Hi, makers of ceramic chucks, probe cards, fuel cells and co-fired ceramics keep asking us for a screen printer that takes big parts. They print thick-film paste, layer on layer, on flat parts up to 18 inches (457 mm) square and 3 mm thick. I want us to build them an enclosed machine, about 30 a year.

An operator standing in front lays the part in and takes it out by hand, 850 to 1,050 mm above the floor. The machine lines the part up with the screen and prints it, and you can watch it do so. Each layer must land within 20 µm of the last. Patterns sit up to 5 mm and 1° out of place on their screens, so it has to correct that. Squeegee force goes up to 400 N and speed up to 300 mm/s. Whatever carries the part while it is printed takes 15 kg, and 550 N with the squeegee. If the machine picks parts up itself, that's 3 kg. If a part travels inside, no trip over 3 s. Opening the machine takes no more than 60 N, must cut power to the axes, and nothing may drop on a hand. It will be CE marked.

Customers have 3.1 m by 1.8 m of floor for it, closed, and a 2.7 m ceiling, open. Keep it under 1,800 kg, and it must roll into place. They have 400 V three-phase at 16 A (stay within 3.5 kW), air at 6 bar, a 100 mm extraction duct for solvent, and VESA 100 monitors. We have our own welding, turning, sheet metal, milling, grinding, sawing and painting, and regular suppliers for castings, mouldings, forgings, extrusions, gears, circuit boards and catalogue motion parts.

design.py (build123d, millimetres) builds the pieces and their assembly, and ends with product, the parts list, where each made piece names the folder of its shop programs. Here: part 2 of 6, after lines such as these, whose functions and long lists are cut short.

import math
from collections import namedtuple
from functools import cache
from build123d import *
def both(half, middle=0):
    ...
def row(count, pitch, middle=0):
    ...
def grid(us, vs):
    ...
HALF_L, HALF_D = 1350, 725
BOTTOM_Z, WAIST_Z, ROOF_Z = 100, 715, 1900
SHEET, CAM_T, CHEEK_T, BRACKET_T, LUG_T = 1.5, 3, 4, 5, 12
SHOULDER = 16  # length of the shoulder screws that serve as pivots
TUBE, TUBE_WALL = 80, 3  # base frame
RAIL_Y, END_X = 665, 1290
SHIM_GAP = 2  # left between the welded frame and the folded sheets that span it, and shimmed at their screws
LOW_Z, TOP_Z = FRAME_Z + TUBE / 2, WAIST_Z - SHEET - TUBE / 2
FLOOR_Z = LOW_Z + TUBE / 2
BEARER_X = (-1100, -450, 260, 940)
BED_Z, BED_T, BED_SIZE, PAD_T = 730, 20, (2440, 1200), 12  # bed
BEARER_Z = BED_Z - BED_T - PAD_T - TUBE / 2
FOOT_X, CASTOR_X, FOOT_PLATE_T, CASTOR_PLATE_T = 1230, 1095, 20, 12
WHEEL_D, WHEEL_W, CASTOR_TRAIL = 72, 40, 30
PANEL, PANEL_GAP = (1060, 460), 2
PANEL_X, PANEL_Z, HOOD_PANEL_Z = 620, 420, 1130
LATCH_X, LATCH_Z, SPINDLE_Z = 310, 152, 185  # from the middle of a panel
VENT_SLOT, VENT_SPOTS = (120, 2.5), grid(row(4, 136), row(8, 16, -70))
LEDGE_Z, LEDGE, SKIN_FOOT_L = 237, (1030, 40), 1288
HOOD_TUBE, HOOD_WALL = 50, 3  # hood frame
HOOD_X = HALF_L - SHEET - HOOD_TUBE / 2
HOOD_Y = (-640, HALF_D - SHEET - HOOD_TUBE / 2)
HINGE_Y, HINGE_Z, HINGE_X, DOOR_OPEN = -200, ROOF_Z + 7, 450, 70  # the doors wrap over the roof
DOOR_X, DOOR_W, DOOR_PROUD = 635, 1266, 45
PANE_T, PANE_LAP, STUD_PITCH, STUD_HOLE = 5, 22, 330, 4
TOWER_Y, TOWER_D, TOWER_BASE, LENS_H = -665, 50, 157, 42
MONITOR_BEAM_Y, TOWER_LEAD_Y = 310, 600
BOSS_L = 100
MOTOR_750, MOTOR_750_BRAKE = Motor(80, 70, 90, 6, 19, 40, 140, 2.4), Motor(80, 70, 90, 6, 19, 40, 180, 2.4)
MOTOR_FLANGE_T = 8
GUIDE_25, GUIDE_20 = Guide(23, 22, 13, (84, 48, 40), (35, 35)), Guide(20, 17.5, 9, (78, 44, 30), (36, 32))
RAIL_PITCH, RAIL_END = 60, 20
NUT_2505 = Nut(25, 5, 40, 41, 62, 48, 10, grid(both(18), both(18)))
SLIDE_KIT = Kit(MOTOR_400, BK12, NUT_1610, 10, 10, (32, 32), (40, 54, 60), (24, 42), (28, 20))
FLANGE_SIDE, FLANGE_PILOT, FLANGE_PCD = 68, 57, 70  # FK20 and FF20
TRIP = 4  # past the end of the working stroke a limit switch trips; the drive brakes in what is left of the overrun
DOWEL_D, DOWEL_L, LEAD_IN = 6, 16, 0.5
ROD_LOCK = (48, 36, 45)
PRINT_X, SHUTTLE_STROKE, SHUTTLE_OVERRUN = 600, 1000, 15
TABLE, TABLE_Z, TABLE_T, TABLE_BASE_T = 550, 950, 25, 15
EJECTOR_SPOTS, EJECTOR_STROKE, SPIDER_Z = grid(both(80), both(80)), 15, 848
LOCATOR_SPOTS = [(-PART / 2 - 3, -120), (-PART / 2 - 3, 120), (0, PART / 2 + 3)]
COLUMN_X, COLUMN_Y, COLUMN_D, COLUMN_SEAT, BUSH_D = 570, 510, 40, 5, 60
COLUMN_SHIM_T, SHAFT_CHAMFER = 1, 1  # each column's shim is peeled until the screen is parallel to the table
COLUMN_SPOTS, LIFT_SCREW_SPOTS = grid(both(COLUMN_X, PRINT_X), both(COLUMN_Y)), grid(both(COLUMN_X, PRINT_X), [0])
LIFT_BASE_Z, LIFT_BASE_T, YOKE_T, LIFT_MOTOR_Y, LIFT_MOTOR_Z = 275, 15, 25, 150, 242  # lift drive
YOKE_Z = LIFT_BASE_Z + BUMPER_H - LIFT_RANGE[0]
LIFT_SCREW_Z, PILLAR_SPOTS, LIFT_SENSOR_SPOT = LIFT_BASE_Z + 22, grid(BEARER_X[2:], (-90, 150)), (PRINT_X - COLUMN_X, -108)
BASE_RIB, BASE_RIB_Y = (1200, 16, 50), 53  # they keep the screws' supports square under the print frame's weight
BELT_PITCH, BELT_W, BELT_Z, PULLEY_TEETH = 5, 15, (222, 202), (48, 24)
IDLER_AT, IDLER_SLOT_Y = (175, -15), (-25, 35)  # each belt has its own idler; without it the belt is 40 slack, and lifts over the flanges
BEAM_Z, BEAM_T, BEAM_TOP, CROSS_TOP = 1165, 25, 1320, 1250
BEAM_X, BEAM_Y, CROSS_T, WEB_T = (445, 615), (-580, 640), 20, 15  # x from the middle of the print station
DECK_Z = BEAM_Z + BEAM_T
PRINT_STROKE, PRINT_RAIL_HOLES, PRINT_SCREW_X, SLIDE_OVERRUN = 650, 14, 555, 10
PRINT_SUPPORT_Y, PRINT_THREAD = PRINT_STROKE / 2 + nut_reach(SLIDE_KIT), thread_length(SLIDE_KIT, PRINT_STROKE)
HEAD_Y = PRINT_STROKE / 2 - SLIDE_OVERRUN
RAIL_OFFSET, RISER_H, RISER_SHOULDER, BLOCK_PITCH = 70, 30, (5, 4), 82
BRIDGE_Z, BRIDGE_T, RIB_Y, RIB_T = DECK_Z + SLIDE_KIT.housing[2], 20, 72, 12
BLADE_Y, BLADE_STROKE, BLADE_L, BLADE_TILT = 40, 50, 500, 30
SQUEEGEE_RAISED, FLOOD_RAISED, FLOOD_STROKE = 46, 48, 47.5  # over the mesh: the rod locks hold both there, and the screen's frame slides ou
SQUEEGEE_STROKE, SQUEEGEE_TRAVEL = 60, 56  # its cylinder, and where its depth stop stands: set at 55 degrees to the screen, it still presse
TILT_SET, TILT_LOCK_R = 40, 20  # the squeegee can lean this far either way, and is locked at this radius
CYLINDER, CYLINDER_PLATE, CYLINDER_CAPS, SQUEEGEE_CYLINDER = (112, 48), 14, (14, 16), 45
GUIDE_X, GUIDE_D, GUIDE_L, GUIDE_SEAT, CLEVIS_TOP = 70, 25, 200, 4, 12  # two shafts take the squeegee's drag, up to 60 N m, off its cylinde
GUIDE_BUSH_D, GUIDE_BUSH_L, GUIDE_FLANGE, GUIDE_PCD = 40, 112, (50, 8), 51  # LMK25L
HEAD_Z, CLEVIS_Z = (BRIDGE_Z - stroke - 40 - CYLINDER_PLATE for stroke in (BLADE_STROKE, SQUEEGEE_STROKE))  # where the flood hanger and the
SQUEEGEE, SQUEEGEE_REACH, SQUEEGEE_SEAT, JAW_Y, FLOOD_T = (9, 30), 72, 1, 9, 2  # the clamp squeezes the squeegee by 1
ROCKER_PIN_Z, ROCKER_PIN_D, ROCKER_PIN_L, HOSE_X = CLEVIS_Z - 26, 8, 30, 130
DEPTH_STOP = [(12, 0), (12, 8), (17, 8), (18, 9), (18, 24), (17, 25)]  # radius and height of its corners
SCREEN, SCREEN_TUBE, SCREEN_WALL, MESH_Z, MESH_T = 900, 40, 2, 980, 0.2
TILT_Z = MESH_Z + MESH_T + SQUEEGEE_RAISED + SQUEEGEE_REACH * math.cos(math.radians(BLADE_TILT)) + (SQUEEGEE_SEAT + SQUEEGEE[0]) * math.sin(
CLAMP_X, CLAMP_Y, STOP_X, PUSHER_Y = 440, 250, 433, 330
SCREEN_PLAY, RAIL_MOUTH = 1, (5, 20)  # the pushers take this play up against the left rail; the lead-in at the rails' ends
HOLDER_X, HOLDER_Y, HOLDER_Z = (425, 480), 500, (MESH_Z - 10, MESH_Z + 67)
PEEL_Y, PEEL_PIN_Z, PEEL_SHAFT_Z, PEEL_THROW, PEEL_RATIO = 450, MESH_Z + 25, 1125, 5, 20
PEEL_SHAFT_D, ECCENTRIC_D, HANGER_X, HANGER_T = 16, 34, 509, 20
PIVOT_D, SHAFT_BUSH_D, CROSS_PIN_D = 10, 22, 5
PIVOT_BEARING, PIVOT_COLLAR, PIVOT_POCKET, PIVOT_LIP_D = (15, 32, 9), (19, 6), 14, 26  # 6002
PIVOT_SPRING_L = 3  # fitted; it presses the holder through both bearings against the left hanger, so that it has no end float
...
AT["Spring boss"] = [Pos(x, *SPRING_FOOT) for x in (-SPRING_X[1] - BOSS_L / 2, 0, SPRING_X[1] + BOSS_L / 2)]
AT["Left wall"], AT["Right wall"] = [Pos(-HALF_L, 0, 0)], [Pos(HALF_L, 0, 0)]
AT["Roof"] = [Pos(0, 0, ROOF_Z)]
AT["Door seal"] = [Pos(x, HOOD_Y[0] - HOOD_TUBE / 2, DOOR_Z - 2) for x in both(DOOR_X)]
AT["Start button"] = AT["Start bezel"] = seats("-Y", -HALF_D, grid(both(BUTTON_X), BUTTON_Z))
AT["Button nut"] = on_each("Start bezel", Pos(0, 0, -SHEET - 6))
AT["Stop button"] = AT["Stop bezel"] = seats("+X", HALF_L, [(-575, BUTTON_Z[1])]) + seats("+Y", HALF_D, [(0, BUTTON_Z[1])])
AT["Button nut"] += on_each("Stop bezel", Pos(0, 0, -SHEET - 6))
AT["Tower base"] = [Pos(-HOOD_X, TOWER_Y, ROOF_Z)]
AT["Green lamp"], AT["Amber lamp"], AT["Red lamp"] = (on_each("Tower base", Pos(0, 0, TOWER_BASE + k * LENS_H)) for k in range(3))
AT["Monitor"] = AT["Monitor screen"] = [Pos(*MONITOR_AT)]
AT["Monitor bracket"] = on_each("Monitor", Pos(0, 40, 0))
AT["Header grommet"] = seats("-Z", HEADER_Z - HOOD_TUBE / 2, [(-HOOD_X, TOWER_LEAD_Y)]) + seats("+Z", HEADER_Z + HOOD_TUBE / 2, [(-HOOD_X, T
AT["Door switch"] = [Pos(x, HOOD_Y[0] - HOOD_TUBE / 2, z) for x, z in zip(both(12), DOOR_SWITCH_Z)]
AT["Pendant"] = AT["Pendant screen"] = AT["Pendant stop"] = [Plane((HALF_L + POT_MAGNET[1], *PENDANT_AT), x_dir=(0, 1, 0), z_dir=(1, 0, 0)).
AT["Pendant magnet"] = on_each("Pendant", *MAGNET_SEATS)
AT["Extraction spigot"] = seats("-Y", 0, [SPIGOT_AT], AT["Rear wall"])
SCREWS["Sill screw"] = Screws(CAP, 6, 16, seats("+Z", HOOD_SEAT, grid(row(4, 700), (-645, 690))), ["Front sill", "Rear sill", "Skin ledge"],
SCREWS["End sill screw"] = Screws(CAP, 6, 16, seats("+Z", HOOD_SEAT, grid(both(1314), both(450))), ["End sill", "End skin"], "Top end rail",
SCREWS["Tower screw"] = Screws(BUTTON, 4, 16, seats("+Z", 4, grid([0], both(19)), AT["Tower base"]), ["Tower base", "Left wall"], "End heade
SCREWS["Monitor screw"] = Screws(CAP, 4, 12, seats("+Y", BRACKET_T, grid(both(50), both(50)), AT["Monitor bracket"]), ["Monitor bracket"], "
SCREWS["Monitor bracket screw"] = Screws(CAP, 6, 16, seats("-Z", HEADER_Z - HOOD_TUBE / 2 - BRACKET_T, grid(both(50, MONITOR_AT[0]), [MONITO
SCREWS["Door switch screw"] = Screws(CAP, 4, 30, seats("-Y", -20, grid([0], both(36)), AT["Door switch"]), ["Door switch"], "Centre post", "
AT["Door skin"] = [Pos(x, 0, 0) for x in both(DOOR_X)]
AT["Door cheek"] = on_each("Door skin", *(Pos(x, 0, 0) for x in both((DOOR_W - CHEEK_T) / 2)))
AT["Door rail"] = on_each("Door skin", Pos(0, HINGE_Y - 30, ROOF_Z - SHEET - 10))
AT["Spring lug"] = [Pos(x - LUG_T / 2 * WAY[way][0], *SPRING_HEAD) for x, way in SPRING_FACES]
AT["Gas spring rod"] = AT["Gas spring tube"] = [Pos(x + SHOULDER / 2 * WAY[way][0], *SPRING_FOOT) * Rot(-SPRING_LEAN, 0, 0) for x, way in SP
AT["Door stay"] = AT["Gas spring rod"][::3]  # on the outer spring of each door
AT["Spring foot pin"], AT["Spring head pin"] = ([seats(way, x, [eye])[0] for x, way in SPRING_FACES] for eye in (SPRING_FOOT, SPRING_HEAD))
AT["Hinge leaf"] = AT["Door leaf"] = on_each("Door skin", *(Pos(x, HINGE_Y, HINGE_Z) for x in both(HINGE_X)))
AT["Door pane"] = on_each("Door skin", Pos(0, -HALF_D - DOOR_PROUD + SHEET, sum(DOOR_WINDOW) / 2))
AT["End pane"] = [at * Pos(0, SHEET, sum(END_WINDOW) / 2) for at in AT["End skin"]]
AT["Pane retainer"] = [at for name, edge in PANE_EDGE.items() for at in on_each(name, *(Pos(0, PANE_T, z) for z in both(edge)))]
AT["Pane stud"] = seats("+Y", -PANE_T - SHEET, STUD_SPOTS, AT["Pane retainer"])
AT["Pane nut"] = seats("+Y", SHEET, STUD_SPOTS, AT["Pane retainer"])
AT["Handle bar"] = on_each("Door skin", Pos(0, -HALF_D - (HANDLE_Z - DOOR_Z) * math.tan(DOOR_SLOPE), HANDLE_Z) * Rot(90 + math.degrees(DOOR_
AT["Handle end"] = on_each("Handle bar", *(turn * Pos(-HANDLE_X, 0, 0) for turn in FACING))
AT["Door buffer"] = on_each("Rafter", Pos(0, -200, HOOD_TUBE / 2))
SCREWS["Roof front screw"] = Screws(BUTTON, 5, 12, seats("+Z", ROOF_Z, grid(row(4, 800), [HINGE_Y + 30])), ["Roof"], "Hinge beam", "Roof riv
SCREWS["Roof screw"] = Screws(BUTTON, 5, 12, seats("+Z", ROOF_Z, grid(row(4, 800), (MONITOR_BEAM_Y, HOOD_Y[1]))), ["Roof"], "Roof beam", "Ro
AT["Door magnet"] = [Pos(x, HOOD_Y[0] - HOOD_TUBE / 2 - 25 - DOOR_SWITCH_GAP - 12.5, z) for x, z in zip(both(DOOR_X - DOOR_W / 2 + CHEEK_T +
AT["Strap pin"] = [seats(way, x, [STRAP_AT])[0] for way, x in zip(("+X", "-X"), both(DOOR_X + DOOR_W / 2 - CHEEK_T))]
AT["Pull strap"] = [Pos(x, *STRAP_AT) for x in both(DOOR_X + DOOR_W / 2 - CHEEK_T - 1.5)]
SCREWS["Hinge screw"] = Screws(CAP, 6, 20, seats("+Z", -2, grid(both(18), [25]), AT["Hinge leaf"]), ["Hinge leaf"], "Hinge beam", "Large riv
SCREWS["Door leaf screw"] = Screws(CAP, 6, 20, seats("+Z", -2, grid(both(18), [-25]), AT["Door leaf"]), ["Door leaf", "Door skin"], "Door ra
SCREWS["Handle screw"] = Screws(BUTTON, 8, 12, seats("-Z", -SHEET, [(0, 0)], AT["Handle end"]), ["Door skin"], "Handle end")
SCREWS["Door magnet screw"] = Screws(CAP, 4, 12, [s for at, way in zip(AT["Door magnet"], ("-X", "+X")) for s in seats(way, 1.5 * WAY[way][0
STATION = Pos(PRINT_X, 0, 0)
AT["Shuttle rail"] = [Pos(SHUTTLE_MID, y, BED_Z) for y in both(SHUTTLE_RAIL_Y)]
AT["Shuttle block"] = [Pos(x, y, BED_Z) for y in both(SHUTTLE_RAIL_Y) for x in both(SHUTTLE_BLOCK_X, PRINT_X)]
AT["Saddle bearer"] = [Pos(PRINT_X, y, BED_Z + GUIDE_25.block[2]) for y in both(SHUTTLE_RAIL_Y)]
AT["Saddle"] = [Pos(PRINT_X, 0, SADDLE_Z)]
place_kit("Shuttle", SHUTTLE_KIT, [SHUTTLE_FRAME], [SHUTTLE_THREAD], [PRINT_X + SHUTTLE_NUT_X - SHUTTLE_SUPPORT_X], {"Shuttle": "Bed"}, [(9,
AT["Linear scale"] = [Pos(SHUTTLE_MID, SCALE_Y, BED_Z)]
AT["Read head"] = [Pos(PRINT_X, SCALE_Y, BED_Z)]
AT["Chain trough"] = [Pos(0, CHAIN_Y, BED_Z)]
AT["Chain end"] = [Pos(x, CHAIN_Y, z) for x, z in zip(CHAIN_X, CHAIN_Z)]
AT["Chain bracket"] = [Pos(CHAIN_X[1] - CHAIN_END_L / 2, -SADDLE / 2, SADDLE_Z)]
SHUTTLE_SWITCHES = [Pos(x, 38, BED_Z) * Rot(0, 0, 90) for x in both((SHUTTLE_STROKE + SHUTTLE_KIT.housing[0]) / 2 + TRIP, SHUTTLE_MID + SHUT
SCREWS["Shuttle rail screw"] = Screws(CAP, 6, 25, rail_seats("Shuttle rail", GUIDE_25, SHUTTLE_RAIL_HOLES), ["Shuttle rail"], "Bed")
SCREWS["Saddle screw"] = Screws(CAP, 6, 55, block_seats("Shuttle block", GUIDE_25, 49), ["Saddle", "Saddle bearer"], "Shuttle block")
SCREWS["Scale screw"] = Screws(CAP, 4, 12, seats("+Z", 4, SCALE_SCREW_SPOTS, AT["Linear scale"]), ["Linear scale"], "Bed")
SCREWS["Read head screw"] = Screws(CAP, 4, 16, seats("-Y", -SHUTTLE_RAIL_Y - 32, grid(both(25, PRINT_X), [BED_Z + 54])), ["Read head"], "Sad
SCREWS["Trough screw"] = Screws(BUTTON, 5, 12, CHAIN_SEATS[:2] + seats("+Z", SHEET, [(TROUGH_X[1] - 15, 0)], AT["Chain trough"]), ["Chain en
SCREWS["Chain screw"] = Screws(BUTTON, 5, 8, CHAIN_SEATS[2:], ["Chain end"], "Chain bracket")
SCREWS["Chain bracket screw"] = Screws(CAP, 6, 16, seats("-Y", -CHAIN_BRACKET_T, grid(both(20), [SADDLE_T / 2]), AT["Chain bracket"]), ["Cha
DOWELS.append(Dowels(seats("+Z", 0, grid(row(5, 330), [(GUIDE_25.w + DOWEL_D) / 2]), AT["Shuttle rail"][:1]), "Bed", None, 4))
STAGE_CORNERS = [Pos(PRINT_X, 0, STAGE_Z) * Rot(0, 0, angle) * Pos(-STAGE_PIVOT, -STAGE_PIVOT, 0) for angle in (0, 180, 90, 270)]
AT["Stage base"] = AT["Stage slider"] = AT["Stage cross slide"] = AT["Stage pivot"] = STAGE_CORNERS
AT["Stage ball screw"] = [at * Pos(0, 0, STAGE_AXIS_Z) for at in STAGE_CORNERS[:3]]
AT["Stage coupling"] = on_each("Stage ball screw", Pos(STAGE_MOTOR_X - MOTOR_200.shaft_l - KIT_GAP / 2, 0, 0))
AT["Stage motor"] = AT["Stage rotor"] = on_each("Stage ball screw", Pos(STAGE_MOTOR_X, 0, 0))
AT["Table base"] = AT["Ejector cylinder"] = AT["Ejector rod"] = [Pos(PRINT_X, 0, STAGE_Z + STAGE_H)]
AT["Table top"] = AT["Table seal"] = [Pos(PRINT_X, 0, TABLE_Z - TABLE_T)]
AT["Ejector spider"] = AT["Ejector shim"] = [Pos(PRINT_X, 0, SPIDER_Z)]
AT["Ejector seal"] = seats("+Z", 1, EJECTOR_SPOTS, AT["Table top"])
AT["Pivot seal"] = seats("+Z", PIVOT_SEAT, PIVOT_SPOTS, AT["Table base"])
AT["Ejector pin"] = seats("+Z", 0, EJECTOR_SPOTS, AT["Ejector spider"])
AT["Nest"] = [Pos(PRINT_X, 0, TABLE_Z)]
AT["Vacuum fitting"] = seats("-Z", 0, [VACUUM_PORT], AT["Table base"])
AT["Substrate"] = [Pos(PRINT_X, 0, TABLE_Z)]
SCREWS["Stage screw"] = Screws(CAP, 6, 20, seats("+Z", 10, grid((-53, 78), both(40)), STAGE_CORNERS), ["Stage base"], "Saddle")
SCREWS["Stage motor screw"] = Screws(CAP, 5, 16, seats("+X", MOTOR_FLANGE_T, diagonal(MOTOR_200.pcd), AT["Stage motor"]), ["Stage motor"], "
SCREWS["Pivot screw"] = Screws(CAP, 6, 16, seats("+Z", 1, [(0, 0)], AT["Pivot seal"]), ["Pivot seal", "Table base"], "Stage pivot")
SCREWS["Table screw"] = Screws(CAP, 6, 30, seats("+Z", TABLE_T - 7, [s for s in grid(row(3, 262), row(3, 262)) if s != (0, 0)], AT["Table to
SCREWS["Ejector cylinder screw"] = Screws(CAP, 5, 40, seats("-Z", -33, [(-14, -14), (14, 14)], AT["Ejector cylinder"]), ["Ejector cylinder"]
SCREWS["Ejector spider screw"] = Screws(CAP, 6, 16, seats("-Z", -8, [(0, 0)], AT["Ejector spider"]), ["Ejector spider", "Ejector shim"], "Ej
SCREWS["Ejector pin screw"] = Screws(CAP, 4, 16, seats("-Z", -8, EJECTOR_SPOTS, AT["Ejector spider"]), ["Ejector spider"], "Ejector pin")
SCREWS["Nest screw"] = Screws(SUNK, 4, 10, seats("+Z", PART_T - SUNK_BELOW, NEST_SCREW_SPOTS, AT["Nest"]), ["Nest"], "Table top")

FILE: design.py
DOWELS.append(Dowels(seats("+Z", 0, grid(both(45, 12), [40]), STAGE_CORNERS), "Saddle", "Stage base", paired=True))

# Lift
UPRIGHT, HANGING = Rot(0, -90, 0), Rot(0, 90, 0)
AT["Lift pillar"] = seats("+Z", FLOOR_Z, PILLAR_SPOTS)
AT["Lift base"] = [Pos(PRINT_X, 0, LIFT_BASE_Z)]
AT["Base rib"] = on_each("Lift base", *(Pos(0, y, 0) for y in both(BASE_RIB_Y)))
AT["Lift motor plate"] = [Pos(PRINT_X, LIFT_MOTOR_Y, LIFT_BASE_Z - LIFT_BASE_T)]
AT["Lift motor"] = AT["Lift rotor"] = [Pos(PRINT_X, LIFT_MOTOR_Y, LIFT_MOTOR_Z) * UPRIGHT]
AT["Motor pulley"] = [Pos(PRINT_X, LIFT_MOTOR_Y, 0)]
AT["Lift ball screw"] = AT["Lift fixed support"] = AT["Lift fixed bearing"] = [Pos(x, y, LIFT_SCREW_Z) * HANGING for x, y in LIFT_SCREW_SPOTS]
AT["Lift lock nut"] = on_each("Lift ball screw", Pos(53, 0, 0))
AT["Lift floating support"] = AT["Lift floating bearing"] = [Pos(x, y, BED_Z - BED_T - 9) * UPRIGHT for x, y in LIFT_SCREW_SPOTS]
AT["Screw pulley"] = [Pos(x, y, z) for (x, y), z in zip(LIFT_SCREW_SPOTS, BELT_Z)]
AT["Lift belt"] = [at * Rot(0, angle, 0) for at, angle in zip(AT["Screw pulley"], (0, 180))]
AT["Idler stud"] = AT["Idler pulley"] = [Pos(x, IDLER_AT[1], 0) for x in both(IDLER_AT[0], PRINT_X)]
AT["Yoke"] = [Pos(x, y, YOKE_Z) for x, y in LIFT_SCREW_SPOTS]
AT["Lift ball nut"] = on_each("Yoke", HANGING)
AT["Column bush"] = seats("+Z", BED_Z, COLUMN_SPOTS)
AT["Column"] = seats("+Z", YOKE_Z + YOKE_T - COLUMN_SEAT, COLUMN_SPOTS)
AT["Column shim"] = seats("+Z", BEAM_Z + COLUMN_SEAT - COLUMN_SHIM_T, COLUMN_SPOTS)
AT["Lift switch"] = seats("+Z", LIFT_BASE_Z, [LIFT_SENSOR_SPOT]) + seats("-Z", BED_Z - BED_T, [LIFT_SENSOR_SPOT])
LIFT_BUMPER_SPOTS = [(x, 75) for x, _ in LIFT_SCREW_SPOTS]
LOW_BUMPERS, HIGH_BUMPERS = seats("+Z", LIFT_BASE_Z, LIFT_BUMPER_SPOTS), seats("-Z", BED_Z - BED_T, LIFT_BUMPER_SPOTS)
AT["Bumper"] = HIGH_BUMPERS + LOW_BUMPERS
TENSION_SPOTS = grid(both(62), both(42))
SCREWS["Lift base screw"] = Screws(CAP, 10, 30, seats("+Z", LIFT_BASE_Z, PILLAR_SPOTS), ["Lift base"], "Lift pillar")
SCREWS["Base rib screw"] = Screws(CAP, 8, 25, seats("-Z", -LIFT_BASE_T, grid(row(8, 160), [0]), AT["Base rib"]), ["Lift base"], "Base rib")
SCREWS["Tension screw"] = Screws(CAP, 10, 35, seats("+Z", LIFT_BASE_T, TENSION_SPOTS, AT["Lift motor plate"]), ["Lift base"], "Lift motor plate")
SCREWS["Lift motor screw"] = Screws(CAP, 6, 16, seats("+X", MOTOR_FLANGE_T, diagonal(MOTOR_750.pcd), AT["Lift motor"]), ["Lift motor"], "Lift motor plate")
SCREWS["Lift support screw"] = Screws(CAP, 6, 25, seats("-X", 10, diagonal(FLANGE_PCD), AT["Lift fixed support"]), ["Lift fixed support"], "Lift base")
SCREWS["Lift steady screw"] = Screws(CAP, 6, 16, seats("-X", 0, diagonal(FLANGE_PCD), AT["Lift floating support"]), ["Lift floating support"], "Bed")
SCREWS["Lift nut screw"] = Screws(CAP, 6, 20, seats("+X", NUT_2505.flange_t, NUT_2505.spots, AT["Lift ball nut"]), ["Lift ball nut"], "Yoke")
SCREWS["Bush screw"] = Screws(CAP, 8, 20, seats("+Z", 5, diagonal(78), AT["Column bush"]), ["Column bush"], "Bed")
SCREWS["Yoke screw"] = Screws(CAP, 12, 40, seats("-Z", YOKE_Z, COLUMN_SPOTS), ["Yoke"], "Column")
SCREWS["Column screw"] = Screws(CAP, 12, 30, seats("+Z", DECK_Z - 12.5, COLUMN_SPOTS), ["Left beam", "Right beam", "Column shim"], "Column")
SCREWS["Idler screw"] = Screws(CAP, 10, 35, seats("+Z", LIFT_BASE_Z, [(0, 0)], AT["Idler stud"]), ["Lift base"], "Idler stud")
for name, bumpers, host in (("Bed", HIGH_BUMPERS, "Bed"), ("Lift", LOW_BUMPERS, "Lift base")):
    SCREWS[f"{name} bumper screw"] = Screws(CAP, 6, 20, seats("+Z", 10, [(0, 0)], bumpers), ["Bumper"], host)
DOWELS.append(Dowels(seats("+Z", LIFT_BASE_Z - LIFT_BASE_T - FLOOR_Z, [(0, 13)], AT["Lift pillar"][::3]), "Lift pillar", "Lift base"))

# Print frame
BEAM_MID = sum(BEAM_Y) / 2
AT["Left beam"] = AT["Right beam"] = [Pos(PRINT_X, 0, BEAM_Z)]
AT["Beam web"] = AT["Beam cover"] = [Pos(PRINT_X, BEAM_MID, DECK_Z) * turn for turn in FACING]
AT["Cross plate"] = [Pos(PRINT_X, BEAM_MID, BEAM_Z) * turn * Pos(0, BEAM_Y[0] - BEAM_MID, 0) for turn in FACING]
WEB_X = BEAM_X[1] - WEB_T / 2
SCREWS["Web screw"] = Screws(CAP, 6, 30, seats("-Z", 7 - BEAM_T, grid([WEB_X], row(5, 250)), AT["Beam web"]), ["Left beam", "Right beam"], "Beam web")
for side, name in ((-1, "Left"), (1, "Right")):
    SCREWS[f"{name} beam screw"] = Screws(CAP, 8, 25, [s for y, way in zip(BEAM_Y, ("-Y", "+Y")) for s in seats(way, y + 11 * WAY[way][1], grid((side * 465, side * 530), [BEAM_T / 2]), AT["Left beam"])], ["Cross plate"], f"{name} beam")
    DOWELS.append(Dowels([s for y, way in zip(BEAM_Y, ("-Y", "+Y")) for s in seats(way, y, [(side * 498, BEAM_T / 2)], AT["Left beam"])], f"{name} beam", "Cross plate"))
SCREWS["Web end screw"] = Screws(CAP, 6, 25, seats("-Y", -13, grid(both(WEB_X), [125]), AT["Cross plate"]), ["Cross plate"], "Beam web")
SCREWS["Cover screw"] = Screws(BUTTON, 4, 10, seats("+Z", BEAM_TOP - DECK_Z, grid([WEB_X], row(4, 360)), AT["Beam cover"]), ["Beam cover"], "Beam web")

# Print stroke and transfer share one screw axis and one size of guide
PRINT_FRAME = Pos(PRINT_X + PRINT_SCREW_X, PRINT_SUPPORT_Y, DECK_Z) * Rot(0, 0, 90)
ON_GANTRY = Plane((0, GANTRY_FACE_Y, TRANSFER_Z), x_dir=(-1, 0, 0), z_dir=(0, -1, 0)).location
TRANSFER_FRAME = ON_GANTRY * Pos(-TRANSFER_SUPPORT_X, 0, 0)
place_kit("Slide", SLIDE_KIT, [PRINT_FRAME, TRANSFER_FRAME], [PRINT_THREAD, TRANSFER_THREAD], [PRINT_SUPPORT_Y - HEAD_Y, TRANSFER_X + TRANSFER_NUT_X - TRANSFER_SUPPORT_X],
          {"Print": "Right beam", "Transfer": "Gantry beam"}, [(6.5, 16, "Bridge"), (6.5, 16, "Carriage")])
AT["Print riser"] = [Pos(x, 0, DECK_Z) * Rot(0, 0, 90) for x in both(PRINT_SCREW_X - RAIL_OFFSET, PRINT_X)]
AT["Print rail"] = on_each("Print riser", Pos(0, 0, RISER_H))
AT["Print block"] = on_each("Print rail", *(Pos(u, 0, 0) for u in both(BLOCK_PITCH / 2, HEAD_Y)))
AT["Transfer riser"] = [ON_GANTRY * Pos(-sum(GANTRY_X) / 2, RAIL_OFFSET, 0)]
AT["Transfer rail"] = on_each("Transfer riser", Pos(0, 0, RISER_H))
AT["Transfer block"] = [ON_GANTRY * Pos(u, RAIL_OFFSET, RISER_H) for u in both(BLOCK_PITCH / 2, -TRANSFER_X)]
SWITCH_OUT = SLIDE_KIT.housing[0] / 2 + TRIP - SLIDE_OVERRUN  # beyond the nut housing's middle at the end of its travel
PRINT_SWITCHES = [PRINT_FRAME * Pos(y - PRINT_SUPPORT_Y, -20, 0) for y in both(PRINT_STROKE / 2 + SWITCH_OUT)]
TRANSFER_SWITCHES = [ON_GANTRY * Pos(-x - TRANSFER_NUT_X, -20, 0) for x in (TRANSFER_ENDS[0] - SWITCH_OUT, TRANSFER_ENDS[1] + SWITCH_OUT)]
AT["Limit switch"] = SHUTTLE_SWITCHES + PRINT_SWITCHES + TRANSFER_SWITCHES
for riser, at, holes, host in zip(("Print riser", "Print riser", "Transfer riser"), AT["Print riser"] + AT["Transfer riser"], (PRINT_RAIL_HOLES, PRINT_RAIL_HOLES, TRANSFER_RAIL_HOLES), ("Left beam", "Right beam", "Gantry beam")):
    DOWELS.append(Dowels(seats("+Z", 0, grid(both((holes - 2) * RAIL_PITCH / 2), [0]), [at]), host, riser, paired=True))
for name, switches, host in (("Shuttle", SHUTTLE_SWITCHES, "Bed"), ("Print", PRINT_SWITCHES, "Right beam"), ("Transfer", TRANSFER_SWITCHES, "Gantry beam")):
    SCREWS[f"{name} switch screw"] = Screws(CAP, 3, 10, seats("+Z", 4, [(0, 0)], switches), ["Limit switch"], host)
PRINT_RAIL_SEATS = rail_seats("Print rail", GUIDE_20, PRINT_RAIL_HOLES)
SCREWS["Left rail screw"] = Screws(CAP, 5, 50, PRINT_RAIL_SEATS[:PRINT_RAIL_HOLES], ["Print rail", "Print riser"], "Left beam")
SCREWS["Right rail screw"] = Screws(CAP, 5, 50, PRINT_RAIL_SEATS[PRINT_RAIL_HOLES:], ["Print rail", "Print riser"], "Right beam")
SCREWS["Transfer rail screw"] = Screws(CAP, 5, 50, rail_seats("Transfer rail", GUIDE_20, TRANSFER_RAIL_HOLES), ["Transfer rail", "Transfer riser"], "Gantry beam")
SCREWS["Bridge screw"] = Screws(CAP, 5, 20, block_seats("Print block", GUIDE_20, 14.5), ["Bridge"], "Print block")
SCREWS["Carriage screw"] = Screws(CAP, 5, 12, block_seats("Transfer block", GUIDE_20, 6.5), ["Carriage"], "Transfer block")

# Print head: the squeegee in front, the flood blade behind it
AT["Bridge"] = [Pos(PRINT_X, HEAD_Y, BRIDGE_Z)]
AT["Bridge rib"] = on_each("Bridge", *(Pos(0, y, BRIDGE_T) for y in both(RIB_Y)))
AT["Clevis"], AT["Flood hanger"] = ([Pos(PRINT_X, y, z)] for y, z in zip(both(BLADE_Y, HEAD_Y), (CLEVIS_Z, HEAD_Z)))
AT["Squeegee cylinder"], AT["Blade cylinder"] = (on_each(name, Pos(0, 0, CYLINDER_PLATE)) for name in ("Clevis", "Flood hanger"))
AT["Squeegee rod"], AT["Blade slide"] = AT["Squeegee cylinder"], AT["Blade cylinder"]
AT["Rod lock"] = [Pos(PRINT_X, y, BRIDGE_Z + BRIDGE_T) for y in both(BLADE_Y, HEAD_Y)] + [Pos(TRANSFER_X, 0, PICK_Z + PICK_STROKE + 40)]
AT["Depth stop"] = [lock * Pos(0, 0, ROD_LOCK[2] + stroke) for lock, stroke in zip(AT["Rod lock"], (SQUEEGEE_TRAVEL, FLOOD_STROKE))]
AT["Depth lock nut"] = on_each("Depth stop", Pos(0, 0, DEPTH_STOP[-1][1]))
SQUEEGEE_Y = HEAD_Y - BLADE_Y
AT["Guide shaft"] = seats("+Z", CLEVIS_TOP - GUIDE_SEAT, grid(both(GUIDE_X), [0]), AT["Clevis"])
AT["Guide bush"] = seats("+Z", BRIDGE_T, grid(both(GUIDE_X), [-BLADE_Y]), AT["Bridge"])
AT["Rocker"] = [Pos(PRINT_X, SQUEEGEE_Y, ROCKER_PIN_Z)]
AT["Rocker pin"] = seats("-Y", 8, [(0, 0)], AT["Rocker"])
AT["Squeegee holder"] = AT["Squeegee clamp"] = AT["Squeegee"] = [Pos(PRINT_X, SQUEEGEE_Y, TILT_Z) * Rot(-BLADE_TILT, 0, 0)]
AT["Tilt lug"] = on_each("Squeegee holder", *FACING)
AT["Flood blade"] = on_each("Flood hanger", Pos(0, -8, 0))
SCREWS["Rib screw"] = Screws(CAP, 6, 25, seats("-Z", 7 - BRIDGE_T, grid(row(4, 260), [0]), AT["Bridge rib"]), ["Bridge"], "Bridge rib")
SCREWS["Blade cylinder screw"] = Screws(CAP, 6, 25, seats("+Z", BRIDGE_Z + 13 - HEAD_Z - CYLINDER_PLATE, grid(both(24), both(16)), AT["Blade cylinder"]), ["Bridge"], "Blade cylinder")
SCREWS["Squeegee cylinder screw"] = Screws(CAP, 6, 25, seats("+Z", BRIDGE_Z + 13 - CLEVIS_Z - CYLINDER_PLATE, grid(both(17), both(17)), AT["Squeegee cylinder"]), ["Bridge"], "Squeegee cylinder")
SCREWS["Squeegee rod screw"] = Screws(CAP, 8, 25, seats("-Z", 1, [(0, 0)], AT["Clevis"]), ["Clevis"], "Squeegee rod")
SCREWS["Guide shaft screw"] = Screws(CAP, 10, 30, seats("-Z", -2, grid(both(GUIDE_X), [0]), AT["Clevis"]), ["Clevis"], "Guide shaft")  # sunk, so that a key passes under them to the tilt locks
SCREWS["Guide bush screw"] = Screws(CAP, 5, 20, seats("+Z", GUIDE_FLANGE[1], diagonal(GUIDE_PCD), AT["Guide bush"]), ["Guide bush"], "Bridge")
LOCK_SEATS = seats("+Z", ROD_LOCK[2] - 10, grid(both(17), [0]), AT["Rod lock"])
SCREWS["Blade lock screw"] = Screws(CAP, 5, 45, LOCK_SEATS[:4], ["Rod lock"], "Bridge")
SCREWS["Blade mount screw"] = Screws(CAP, 6, 16, seats("-Z", -8, grid(both(24), [0]), AT["Flood hanger"]), ["Flood hanger"], "Blade slide")
SCREWS["Tilt screw"] = Screws(CAP, 8, 25, seats("+X", 42, [(0, 0)], AT["Tilt lug"]), ["Tilt lug"], "Rocker")
SCREWS["Tilt lock screw"] = Screws(CAP, 8, 25, [Pos(0, 0, TILT_LOCK_R) * seat for seat in SCREWS["Tilt screw"].seats], ["Tilt lug"], "Rocker")
SCREWS["Lug screw"] = Screws(CAP, 5, 16, seats("+Z", -15, grid((52, 66), [0]), AT["Tilt lug"]), ["Tilt lug"], "Squeegee holder")
SCREWS["Squeegee screw"] = Screws(CAP, 5, 16, seats("+Y", JAW_Y + 6, grid(row(5, 110), [-32]), AT["Squeegee holder"]), ["Squeegee clamp"], "Squeegee holder")
SCREWS["Flood blade screw"] = Screws(CAP, 5, 12, seats("-Y", -FLOOD_T, grid(row(4, 70), [-50]), AT["Flood blade"]), ["Flood blade"], "Flood hanger")

# Screen holder and peel-off
AT["Screen rail"] = [STATION * turn for turn in FACING]
AT["Screen bar"] = [STATION * turn * Pos(0, -HOLDER_Y, HOLDER_Z[1]) for turn in FACING]
AT["Screen stop"] = seats("+Z", MESH_Z - 8, grid(both(STOP_X), [SCREEN / 2 + 3]), [STATION])
AT["Screen mesh"] = [Pos(PRINT_X - SCREEN_PLAY, 0, MESH_Z)]
AT["Screen tube"] = on_each("Screen mesh", *(Rot(0, 0, a) * Pos(0, (SCREEN_TUBE - SCREEN) / 2, MESH_T + SCREEN_TUBE / 2) for a in (0, 90, 180, 270)))
AT["Screen clamp"] = seats("+Z", HOLDER_Z[1], grid(both(CLAMP_X), both(CLAMP_Y)), [STATION])
PUSHER_Z = MESH_Z + SCREEN_TUBE / 2
AT["Screen pusher"] = [STATION * Plane((HOLDER_X[1], y, PUSHER_Z), x_dir=(0, 0, 1), z_dir=(1, 0, 0)).location for y in both(PUSHER_Y)]
AT["Pivot bush"] = [seats(way, PRINT_X + HOLDER_X[1] * WAY[way][0], [(PEEL_Y, PEEL_PIN_Z)])[0] for way in ("-X", "+X")]
AT["Pivot inner ring"] = AT["Pivot outer ring"] = on_each("Pivot bush", Pos(0, 0, PIVOT_COLLAR[1]))
PIVOT_BUSH_L = PIVOT_COLLAR[1] + PIVOT_BEARING[2]
AT["Pivot spring"] = [AT["Pivot bush"][1] * Pos(0, 0, PIVOT_BUSH_L)]
AT["Pivot hanger"] = [Pos(PRINT_X, PEEL_Y, BEAM_Z) * turn * Pos(HOLDER_X[1] + PIVOT_BUSH_L + spring - PIVOT_POCKET, 0, 0) for turn, spring in zip(FACING[::-1], (0, PIVOT_SPRING_L))]
AT["Peel shaft"] = [Pos(PRINT_X, -PEEL_Y, PEEL_SHAFT_Z)]
AT["Shaft hanger"] = AT["Shaft bush"] = on_each("Peel shaft", *(turn * Pos(HANGER_X, 0, 0) for turn in FACING))
AT["Eccentric"] = on_each("Peel shaft", *(turn * Pos(HOLDER_X[1], 0, 0) for turn in FACING))
AT["Eccentric pin"] = seats("+Y", -15, [(-7, 0)], AT["Eccentric"])
AT["Peel link"] = on_each("Eccentric", Pos(SHOULDER / 2, 0, -PEEL_THROW))
AT["Link pin"] = [seats(way, PRINT_X + HOLDER_X[1] * WAY[way][0], [(-PEEL_Y, PEEL_PIN_Z)])[0] for way in ("+X", "-X")]  # the links float on them, and leave the holder's place to the pivots
AT["Peel motor"] = AT["Peel motor hub"] = on_each("Peel shaft", Pos(HANGER_X + HANGER_T / 2, 0, 0))
SCREWS["Screen bar screw"] = Screws(CAP, 6, 25, seats("-Y", -13, grid((-467, -438, 438, 467), [-10]), AT["Screen bar"]), ["Screen bar"], "Screen rail")
SCREWS["Screen clamp screw"] = Screws(CAP, 4, 35, seats("+Z", 26, grid([0], both(14)), AT["Screen clamp"] + AT["Screen pusher"]), ["Screen clamp", "Screen pusher"], "Screen rail")
SCREWS["Pivot pin"] = Screws(CAP, 8, 30, on_each("Pivot bush", Pos(0, 0, PIVOT_BUSH_L)), ["Pivot bush"], "Screen rail")
SCREWS["Pivot hanger screw"] = Screws(CAP, 6, 30, seats("+Z", BEAM_T - 7, grid([HANGER_T / 2], both(18)), AT["Pivot hanger"]), ["Left beam", "Right beam"], "Pivot hanger")
SCREWS["Shaft hanger screw"] = Screws(CAP, 6, 30, seats("+Z", DECK_Z - 7 - PEEL_SHAFT_Z, grid([0], both(16)), AT["Shaft hanger"]), ["Left beam", "Right beam"], "Shaft hanger")
SCREWS["Peel motor screw"] = Screws(CAP, 5, 20, seats("+X", MOTOR_FLANGE_T, grid(both(31), both(31)), AT["Peel motor"]), ["Peel motor"], "Shaft hanger")

# Gantry
AT["Gantry cheek"] = [Pos(x, 0, BED_Z) for x in GANTRY_X]
AT["Gantry foot"] = on_each("Gantry cheek", Pos(GANTRY_T / 2, sum(GANTRY_LEG_Y) / 2, 0))
AT["Gantry beam"] = [Pos(sum(GANTRY_X) / 2, GANTRY_FACE_Y, sum(GANTRY_BEAM_Z) / 2)]
GANTRY_SPAN = GANTRY_X[1] - GANTRY_X[0] - GANTRY_T
CAMERA_ROD_SPOTS = grid(both(CAMERA_ROD_Y), CAMERA_ROD_Z)
AT["Camera rod"] = [Pos(sum(GANTRY_X) / 2, y, z) for y, z in CAMERA_ROD_SPOTS]
AT["Camera slide"] = [Pos(x, y, sum(CAMERA_ROD_Z) / 2) * turn for (x, y), turn in zip(CAMERA_SPOTS, FACING)]
AT["Camera"] = [Pos(x, y, TABLE_Z + CAMERA_HEIGHT) * turn for (x, y), turn in zip(CAMERA_SPOTS, FACING)]
CAMERA_REACH = CAMERA_ROD_Y + CAMERA_SPOTS[0][1]
AT["Slide lock"] = seats("-Y", -CAMERA_REACH - CAMERA_ROD_D / 2, [(0, CAMERA_ROD_Z[1] - sum(CAMERA_ROD_Z) / 2)], AT["Camera slide"])
AT["Focus lock"] = seats("-X", -LENS_D / 2, [(0, 0)], AT["Camera slide"])
AT["Carriage"] = [Pos(TRANSFER_X, GANTRY_FACE_Y - SLIDE_KIT.housing[2], TRANSFER_Z)]
AT["Pick cylinder"] = AT["Pick slide"] = [Pos(TRANSFER_X, 0, PICK_Z)]
AT["Pad spider"] = on_each("Pick slide", Pos(0, 0, -CYLINDER_PLATE))
AT["Pad holder"] = AT["Suction pad"] = on_each("Pad spider", *(Pos(x, y, -8) * Rot(0, 0, math.degrees(math.atan2(-y, -x))) for x, y in PAD_SPOTS))
AT["Vacuum hub"] = on_each("Pad spider", Pos(0, 0, -8))
AT["Tray post"] = seats("+Z", BED_Z, TRAY_POST_SPOTS)
AT["Tray"] = [Pos(TRAY_X, 0, TABLE_Z)]
AT["Locating pin"] = seats("+Z", 0, LOCATOR_SPOTS, AT["Tray"])
GANTRY_ENDS = [("-X", GANTRY_X[0]), ("+X", GANTRY_X[1])]
SCREWS["Gantry foot screw"] = Screws(CAP, 8, 50, seats("+Z", 41, grid([25], both(54)), AT["Gantry foot"]), ["Gantry foot"], "Bed")
SCREWS["Cheek screw"] = Screws(CAP, 8, 30, seats("-X", -11, grid(both(28), (12, 38)), AT["Gantry foot"]), ["Gantry cheek"], "Gantry foot")

SCREWS["Gantry beam screw"] = Screws(CAP, 8, 25, [s for way, x in GANTRY_ENDS for s in seats(way, x + WAY[way][0], grid([GANTRY_FACE_Y + 16], (1243, TRANSFER_Z)))], ["Gantry cheek"], "Gantry beam")
SCREWS["Camera rod screw"] = Screws(CAP, 6, 25, [s for way, x in GANTRY_ENDS for s in seats(way, x + 3 * WAY[way][0], CAMERA_ROD_SPOTS)], ["Gantry cheek"], "Camera rod")
SCREWS["Pick cylinder screw"] = Screws(CAP, 6, 50, seats("-Y", -16, grid(both(23), (70, 130)), AT["Pick cylinder"]), ["Pick cylinder"], "Carriage")
SCREWS["Pad spider screw"] = Screws(CAP, 6, 16, seats("-Z", -8, grid(both(24), both(15)), AT["Pad spider"]), ["Pad spider"], "Pick slide")
SCREWS["Tray screw"] = Screws(CAP, 5, 12, seats("+Z", TABLE_Z - 5.5, TRAY_POST_SPOTS), ["Tray"], "Tray post")
SCREWS["Pick lock screw"] = Screws(CAP, 5, 45, LOCK_SEATS[4:], ["Rod lock"], "Pick cylinder")
DOWELS.append(Dowels(seats("+Z", 0, [(25, 0)], AT["Gantry foot"]), "Bed", "Gantry foot"))
AT["Dowel"] = [seat * Pos(0, 0, dowels.proud - DOWEL_L) for dowels in DOWELS for seat in dowels.seats]

# Each cylinder exhausts through two speed controllers
EJECTOR_CHAMBER = (-32, -32 + 8 + EJECTOR_STROKE)
PORTS = {
    "Squeegee cylinder": ports("-Y", -SQUEEGEE_CYLINDER / 2, chamber(SQUEEGEE_STROKE)), "Blade cylinder": ports("+Y", CYLINDER[1] / 2, chamber(BLADE_STROKE)),
    "Pick cylinder": ports("-Y", -CYLINDER[1] / 2, chamber(PICK_STROKE)), "Ejector cylinder": ports("-Y", -20, EJECTOR_CHAMBER),
}
AT["Speed controller"] = [at for name, pair in PORTS.items() for at in on_each(name, *pair)]

# Control gear
AT["Backplate"], AT["Air plate"] = ([Pos(PLATE_X, 0, FLOOR_Z + SHEET) * turn * Pos(0, -PLATE_Y, 0)] for turn in FACING)
AT["DIN rail"] = on_each("Backplate", Pos(DIN_X, 0, DIN_Z))
AT.update({name: on_each("Backplate", *(Pos(x, 0, DIN_Z) for x in xs)) for name, (*_, xs) in DIN_UNITS.items()})
AT["Wire duct"] = on_each("Backplate", Pos(0, 0, 272))
AT["Small drive"], AT["Large drive"] = (on_each("Backplate", *(Pos(x, 0, DRIVE_Z) for x in xs)) for xs in (DRIVE_X[:6], DRIVE_X[6:]))
AT["Vision computer"] = on_each("Backplate", Pos(COMPUTER_X, 0, DRIVE_Z))
AT["Interface board"] = on_each("Backplate", Pos(BOARD_AT[0], -10, BOARD_AT[1]) * Rot(90, 0, 0))
AT["Board standoff"] = seats("+Z", -10 - PLATE_T, BOARD_HOLES, AT["Interface board"])
AIR_UNITS = {"Air unit": (400, 80), "Valve bank": (100, 60), "Pressure regulator": (-120, 55), "Vacuum ejector": (-280, 55)}  # x, half the screw pitch
AT.update({name: on_each("Air plate", Pos(x, 0, 250)) for name, (x, _) in AIR_UNITS.items()})
AT["Fan"] = seats("+Z", FLOOR_Z + SHEET, FAN_SPOTS)
AT["Floor plug"] = seats("-Z", FLOOR_Z, LIFT_SCREW_SPOTS)
AT["Grommet"] = seats("+Z", BED_Z, GROMMET_SPOTS)
AT["Plate grommet"] = seats("-Y", 0, grid(DRIVE_X, [LEAD_HOLE_Z]), AT["Backplate"])
AT.update({name: seats("-Y", 0, [spot], AT["Rear skin"]) for name, (_, spot) in INLETS.items()})
AT["Main switch body"], AT["Gland nut"], AT["Air inlet nut"], AT["Pendant gland nut"] = (on_each(name, Pos(0, 0, -SHEET)) for name in INLETS)
PLATE_SPOTS = grid(BEARER_X[:2], both(PLATE_Y - 28))
SCREWS["Plate foot screw"] = Screws(CAP, 6, 16, seats("+Z", FLOOR_Z + SHEET + PLATE_T, PLATE_SPOTS), ["Backplate", "Air plate", "Floor"], "Cross rail", "Large long rivet nut", PLATE_T)
SCREWS["Plate head screw"] = Screws(CAP, 6, 16, seats("-Z", BEARER_Z - TUBE / 2 - SHIM_GAP - PLATE_T, PLATE_SPOTS), ["Backplate", "Air plate", "Frame shim"], "Bed bearer", "Large rivet nut", PLATE_T + SHIM_GAP)
AT["Frame shim"] = [seat * Pos(0, 0, -s.grip) for s in SCREWS.values() if "Frame shim" in s.through for seat in s.seats]
SCREWS["DIN rail screw"] = Screws(BUTTON, 4, 10, seats("-Y", -1, grid(row(3, 410), [0]), AT["DIN rail"]), ["DIN rail"], "Backplate", "Sheet rivet nut", 1)
SCREWS["Duct screw"] = Screws(BUTTON, 4, 10, seats("-Y", -2, grid(row(3, 480), [0]), AT["Wire duct"]), ["Wire duct"], "Backplate", "Sheet rivet nut", 2)
SCREWS["Drive screw"] = Screws(CAP, 4, 12, seats("-Y", -4, grid([0], both(88)), AT["Small drive"] + AT["Large drive"] + AT["Vision computer"]), ["Small drive", "Large drive", "Vision computer"], "Backplate", "Sheet rivet nut", 4)
SCREWS["Air unit screw"] = Screws(CAP, 4, 12, [s for name, (_, half) in AIR_UNITS.items() for s in seats("-Y", -4, grid([0], both(half)), AT[name])], list(AIR_UNITS), "Air plate", "Sheet rivet nut", 4)
SCREWS["Board screw"] = Screws(BUTTON, 3, 8, seats("+Z", BOARD_T, BOARD_HOLES, AT["Interface board"]), ["Interface board"], "Board standoff")
SCREWS["Fan screw"] = Screws(BUTTON, 4, 8, seats("-Z", -SHEET, grid(both(52.5), both(52.5)), AT["Fan"]), ["Floor"], "Fan")
for screws in SCREWS.values():
    if screws.nut:
        AT.setdefault(screws.nut, []).extend(seat * Pos(0, 0, -screws.grip) for seat in screws.seats)

# Earthing: a strap ends in a lug, under the nut of a clinched stud that serves nothing else
EARTH_SEATS = {
    **{name: seats("+Y", 2 * SHEET, [HOOK_EARTH], AT[name]) for name in ("Panel hook", "Hood panel hook")},
    "Floor": seats("+Z", FLOOR_Z + SHEET, FLOOR_EARTHS),
    "Rear wall": seats("+Y", SHEET, WALL_EARTHS, AT["Rear wall"]),
    "Door skin": seats("-Z", ROOF_Z - SHEET, [(0, HINGE_Y - 100)], AT["Door skin"]),
    "Roof": seats("-Z", ROOF_Z - SHEET, grid(both(DOOR_X), [HINGE_Y + 120])),
    "Backplate": seats("-Y", 0, PLATE_EARTHS, AT["Backplate"]),
}
AT["Earth lug"] = [seat for host in EARTH_SEATS.values() for seat in host]
AT["Earth stud"] = [seat * Pos(0, 0, -PLATE_T if name == "Backplate" else -SHEET) for name, host in EARTH_SEATS.items() for seat in host]
AT["Earth nut"] = on_each("Earth lug", Pos(0, 0, EARTH_LUG_T))


# ---- Standard parts


@cache
def make_screw(kind, d, length):
    tip = min(0.12 * d, 0.6)
    shank = [(0, -length), (d / 2 - tip, -length), (d / 2, tip - length), (d / 2, 0)]
    with BuildPart() as p:
        if kind == CAP:
            r, high = CAP_HEAD[d] / 2, d
            turned([*shank, (r, 0), (r, 0.9 * d), (0.9 * r, d), (0, d)])
        elif kind == SUNK:
            r, high = SUNK_HEAD * d / 2, 0
            turned([*shank[:-1], (d / 2, d / 2 - r), (r, 0), (0, 0)])
        else:
            r, high = BUTTON_HEAD[d][0] / 2, BUTTON_HEAD[d][1]
            turned([*shank, (r, 0), (r, 0.15 * high), (0.85 * r, 0.5 * high), (0.45 * r, high), (0, high)])
        hexagon(SOCKET[d] * (1 if kind == CAP else 0.7), (0.45 * high if high else -0.44 * d, high), CUT)
    return p.part


def screw(name):
    return make_screw(*SCREWS[name][:3])


def nut(d, across, high):
    with BuildPart() as p:
        hexagon(across, (0, high))
        bore(d, "Z", (0, high))
    return p.part


def spring_pin(d, length):
    with BuildPart() as p:
        rod(d, "Z", (0, length))
        chamfer(p.edges().filter_by(GeomType.CIRCLE), 0.1 * d)
        bore(0.6 * d, "Z", (0, length))
        block((0, d), both(0.2), (0, length), CUT)
    return p.part


def clinch_stud(length):
    with BuildPart() as p:
        turned([(0, 0), (STUD_HOLE / 2, 0), (STUD_HOLE / 2, length - 0.5), (1.55, length), (0, length)])
    return p.part


def washer(inside, outside, t):
    with BuildPart() as p:
        rod(outside, "Z", (0, t))
        bore(inside, "Z", (0, t))
    return p.part


@cache
def make_dowel():
    with BuildPart() as p:
        rod(DOWEL_D, "Z", (0, DOWEL_L))
        chamfer(p.edges().filter_by(GeomType.CIRCLE), 0.6)
    return p.part


@cache
def make_frame_shim():
    return washer(CLEARANCE[6], 18, SHIM_GAP)


def rivet_nut(name):
    """As set: its head fills a small countersink, and its shank is bulged behind the wall."""
    d, wall = RIVET_NUTS[name]
    r, throat, end = RIVET_HOLE[d] / 2, wall + 1.5, wall + d + 2.5
    with BuildPart() as p:
        turned([(d / 2 + 0.3, 0), (r + RIVET_SINK, 0), (r, -RIVET_SINK), (r, -wall), (1.4 * r, -wall), (1.4 * r, -throat), (r - 0.1, -throat), (r - 0.1, -end), (d / 2, -end), (d / 2, -throat), (d / 2 + 0.3, -throat)])
    thread(name, Location(), d, throat, end)
    return p.part


def shoulder_screw(name, d=PIVOT_D, length=SHOULDER):
    """ISO 7379; the shoulder stands on z = 0."""
    (m, thread_l), (head_d, head_h) = SHOULDER_THREAD[d], {8: (13, 5.5), 10: (16, 7)}[d]
    with BuildPart() as p:
        turned([(0, -thread_l), (m / 2 - 0.6, -thread_l), (m / 2, 0.6 - thread_l), (m / 2, 0), (d / 2 - 0.02, 0), (d / 2 - 0.02, length), (head_d / 2, length), (head_d / 2, length + head_h), (0, length + head_h)])
        hexagon(d / 2, (length + 3, length + head_h), CUT)
    thread(name, Location(), m, 0, thread_l, male=True)
    return p.part


@cache
def make_sheet_rivet_nut():
    return rivet_nut("Sheet rivet nut")


@cache
def make_small_rivet_nut():
    return rivet_nut("Small rivet nut")


@cache
def make_small_long_rivet_nut():
    return rivet_nut("Small long rivet nut")


@cache
def make_roof_rivet_nut():
    return rivet_nut("Roof rivet nut")


@cache
def make_large_rivet_nut():
    return rivet_nut("Large rivet nut")


@cache
def make_large_long_rivet_nut():
    return rivet_nut("Large long rivet nut")


# ---- Base


def frame_tube(name, axis, length, size=TUBE, wall=TUBE_WALL, holes=()):
    """A length of square tube; holes are (diameter, axis, span, spots)."""
    with BuildPart() as p:
        square_tube((size, size), wall, axis, length)
        for hole in holes:
            bore(*hole)
        screw_holes(p, name)
    return p.part


@cache
def make_low_rail():
    return frame_tube("Low rail", "X", 2 * END_X + TUBE, holes=[(24, "Z", (-TUBE, 0), grid(both(FOOT_X), [0]))])


@cache
def make_top_rail():
    return frame_tube("Top rail", "X", 2 * END_X + TUBE)


@cache
def make_low_end_rail():
    return frame_tube("Low end rail", "Y", 2 * RAIL_Y - TUBE)


@cache
def make_top_end_rail():
    return frame_tube("Top end rail", "Y", 2 * RAIL_Y - TUBE)


@cache
def make_cross_rail():
    return frame_tube("Cross rail", "Y", 2 * RAIL_Y - TUBE)


@cache
def make_bed_bearer():
    return frame_tube("Bed bearer", "Y", 2 * RAIL_Y - TUBE)


@cache
def make_leg():
    return frame_tube("Leg", "Z", TOP_Z - LOW_Z - TUBE, holes=[(6, "X", (0, TUBE), [(0, 0)])])


@cache
def make_bed_pad():
    with BuildPart() as p:
        pad((50, 1040), 6, "Z", (0, PAD_T))
        screw_holes(p, "Bed pad")
        dowel_holes(p, "Bed pad")
    return p.part


@cache
def make_foot_plate():
    with BuildPart() as p:
        pad((TUBE, TUBE), 6, "Z", (0, FOOT_PLATE_T))
        tap(p, "Foot plate", seats("-Z", 0, [(0, 0)]), 20, FOOT_PLATE_T)
    return p.part


@cache
def make_castor_plate():
    with BuildPart() as p:
        pad((110, TUBE), 6, "Z", (0, CASTOR_PLATE_T))
        screw_holes(p, "Castor plate")
    return p.part


@cache
def make_floor():
    with BuildPart() as p:
        pad((2 * END_X - TUBE - 20, 2 * RAIL_Y - 20), 5, "Z", (0, SHEET))
        pad((TUBE + 20, TUBE + 20), 5, "Z", (0, SHEET), grid([0], both(RAIL_Y)), CUT)
        bore(52, "Z", (0, SHEET), PILLAR_SPOTS)
        bore(PLUG_D, "Z", (0, SHEET), LIFT_SCREW_SPOTS)
        pad((80, 6), 3, "Z", (0, SHEET), [(x, y + dy) for x, y in FAN_SPOTS for dy in row(9, 10)], CUT)
        screw_holes(p, "Floor")
        earth_holes("Floor")
        break_edges(p)
    return p.part


@cache
def make_bed():
    through = (-BED_T, 0)
    with BuildPart() as p:
        pad(BED_SIZE, 20, "Z", through)
        socket("Bed", BUSH_D + 0.04, seats("+Z", 0, COLUMN_SPOTS), BED_T)
        bore(FLANGE_PILOT + 0.04, "Z", through, LIFT_SCREW_SPOTS)
        bore(GROMMET_D, "Z", through, GROMMET_SPOTS)
        tap(p, "Bed", seats("+Z", 0, TRAY_POST_SPOTS), STUD_D, BED_T)
        tap(p, "Bed", seats("+Z", 0, [LIFT_SENSOR_SPOT]), 12, BED_T, 1)
        screw_holes(p, "Bed")
        dowel_holes(p, "Bed")
    return p.part


@cache
def make_foot():
    with BuildPart() as p:
        turned([(0, 12), (49, 12), (49, 18), (42, 26), (20, 36), (10, 37), (10, 129), (9, 130), (0, 130)])
        hexagon(27, (35, 46))
    thread("Foot", Location(), 20, -130, -48, male=True)
    return p.part


@cache
def make_foot_pad():
    with BuildPart() as p:
        rod(102, "Z", (0, 12))
        fillet(p.edges().filter_by(GeomType.CIRCLE), 1.5)
    return p.part


@cache
def make_foot_nut():
    return nut(20, 30, 18)


@cache
def make_castor_fork():
    cheek = WHEEL_W / 2 + 4
    with BuildPart() as p:
        pad((96, 74), 8, "Z", (-4, 0))
        rod(64, "Z", (-14, -4))
        for y in both(cheek):
            prism([(16, -10), (-18, -10), (-CASTOR_TRAIL - 13, -50, 10), (-CASTOR_TRAIL - 4, -66, 8), (16, -36, 12)], "Y", both(2.5, y))
        rod(12, "Y", both(cheek + 4), [(-CASTOR_TRAIL, -52)])
        screw_holes(p, "Castor fork")
    return p.part


@cache
def make_castor_wheel():
    with BuildPart() as p:
        rod(WHEEL_D, "Y", both(WHEEL_W / 2))
        fillet(p.edges().filter_by(GeomType.CIRCLE), 6)
        bore(12.1, "Y", both(WHEEL_W))
    return p.part


def panel_openings(xs, z):
    pad([s + 2 * PANEL_GAP for s in PANEL], 1.5, "Y", (0, SHEET), grid(xs, [z]), CUT)


def long_skin(holes=()):
    with BuildPart() as p:
        block(both(HALF_L), (0, SHEET), (BOTTOM_Z, WAIST_Z))
        panel_openings(both(PANEL_X), PANEL_Z)
        for d, spot in holes:
            bore(d, "Y", (0, SHEET), [spot])
        break_edges(p)
    return p.part


@cache
def make_front_skin():
    return long_skin()


@cache
def make_rear_skin():
    return long_skin(INLETS.values())


@cache
def make_skin_ledge():
    """Spot welded behind a long skin; it lies on the frame."""
    with BuildPart() as p:
        folded([(100, 0), (SHEET, 0), (SHEET, -20)], "X", both(645))
        screw_holes(p, "Skin ledge")
    return p.part


@cache
def make_skin_foot():
    """Spot welded behind a long skin; it closes the gap to the frame, and reaches under it between the foot plates."""
    with BuildPart() as p:
        folded([(SHEET, 20), (SHEET, 0), (60, 0)], "X", both(SKIN_FOOT_L / 2))
        pad((520, 100), 5, "Z", (0, SHEET), grid(both(SKIN_FOOT_L / 2), [HALF_D - RAIL_Y - TUBE / 2 + 49]), CUT)
        screw_holes(p, "Skin foot")
        break_edges(p)
    return p.part


@cache
def make_end_skin():
    """A face, with flanges over and under the frame."""
    with BuildPart() as p:
        leaf(block, both(HALF_D - SHEET), (0, SHEET), (BOTTOM_Z + 2 * SHEET, WAIST_Z - 2 * SHEET))
        leaf(folded, [(60, WAIST_Z), (0, WAIST_Z), (0, PANEL_Z)], "X", both(623))
        leaf(folded, [(0, PANEL_Z), (0, BOTTOM_Z), (60, BOTTOM_Z)], "X", both(HALF_D - 2 * SHEET))
        panel_openings([0], PANEL_Z)
        break_edges(p, Select.LAST)
        screw_holes(p, "End skin")
    return p.part


@cache
def make_panel():
    w, h = PANEL[0] / 2, PANEL[1] / 2
    with BuildPart() as p:
        leaf(folded, [(-w, 15), (-w, 0), (w, 0), (w, 15)], "Z", both(h))
        prism([(2 * SHEET, h), (15, h), (15, h - 8)], "X", both(w), CUT)
        pad(VENT_SLOT, VENT_SLOT[1] / 2, "Y", (0, SHEET), VENT_SPOTS, CUT)
        break_edges(p, Select.LAST)
        bore(22.4, "Y", (0, SHEET), grid(both(LATCH_X), [SPINDLE_Z]))
        screw_holes(p, "Panel")
    return p.part


@cache
def make_panel_hook():
    """Spot welded behind the panel; its tongue slides down over the lower ledge and draws the panel in."""
    knee = LEDGE[1] / 2 - LEDGE_Z + SHEET * math.tan(math.radians(30))
    with BuildPart() as p:
        folded([(SHEET, knee + 25), (SHEET, knee), (SHEET + 14 * math.cos(math.radians(30)), knee - 7)], "X", both(450))
        earth_holes("Panel hook")
    return p.part


@cache
def make_panel_ledge():
    with BuildPart() as p:
        pad(LEDGE, 3, "Y", (0, SHEET))
    return p.part


@cache
def make_hood_panel():
    return make_panel()


@cache
def make_hood_panel_hook():
    return make_panel_hook()


@cache
def make_hood_panel_ledge():
    return make_panel_ledge()


@cache
def make_latch():
    middle = (0, LATCH_Z - SPINDLE_Z)
    with BuildPart() as p:
        pad((36, 104), 6, "Y", (-12, 0), [middle])
        chamfer(p.edges().group_by(Axis.Y)[0], 2)
        pad((22, 70), 4, "Y", (-14, -12), [(0, middle[1] + 10)])
        rod(16, "Y", (-14, -12), [(0, middle[1] - 37)])
        rod(22, "Y", (0, 2 * SHEET))
        block(both(4.5), (2 * SHEET, 2 * SHEET + 2.8), both(4.5))
        screw_holes(p, "Latch")
    return p.part


@cache
def make_latch_cam():
    with BuildPart() as p:
        pad((20, 56), 9, "Y", (0, CAM_T), [(0, 16)])
        block(both(4.6), (0, CAM_T), both(4.6), CUT)
    return p.part


# ---- Hood


def hood_tube(name, axis, length, holes=()):
    return frame_tube(name, axis, length, HOOD_TUBE, HOOD_WALL, holes)


def vent_hole(axis):
    return (6, axis, (-HOOD_TUBE, 0), [(0, 0)])


@cache
def make_end_sill():
    return hood_tube("End sill", "Y", HOOD_Y[1] - HOOD_Y[0] + HOOD_TUBE - 2 * SHEET)


@cache
def make_front_sill():
    return hood_tube("Front sill", "X", 2 * HOOD_X - HOOD_TUBE)


@cache
def make_rear_sill():
    return hood_tube("Rear sill", "X", 2 * HOOD_X - HOOD_TUBE)


@cache
def make_hood_post():
    return hood_tube("Hood post", "Z", POST_L, [vent_hole("Y")])


@cache
def make_centre_post():
    return hood_tube("Centre post", "Z", POST_L - HOOD_TUBE)


@cache
def make_end_header():
    return hood_tube("End header", "Y", 2 * (HALF_D - 2 * SHEET), [(12, "Z", (0, HOOD_TUBE), [(0, TOWER_Y)]), (12, "Z", (-HOOD_TUBE, 0), [(0, TOWER_LEAD_Y)])])


@cache
def make_hinge_beam():
    return hood_tube("Hinge beam", "X", 2 * HOOD_X - HOOD_TUBE)


@cache
def make_roof_beam():
    return hood_tube("Roof beam", "X", 2 * HOOD_X - HOOD_TUBE)


@cache
def make_rafter():
    return hood_tube("Rafter", "Y", HINGE_Y + 30 - HOOD_Y[0] + HOOD_TUBE)


@cache
def make_spring_boss():
    with BuildPart() as p:
        Box(BOSS_L, 25, 25)
        tap(p, "Spring boss", seats("+X", BOSS_L / 2, [(0, 0)]) + seats("-X", -BOSS_L / 2, [(0, 0)]), *SHOULDER_THREAD[PIVOT_D])
    return p.part
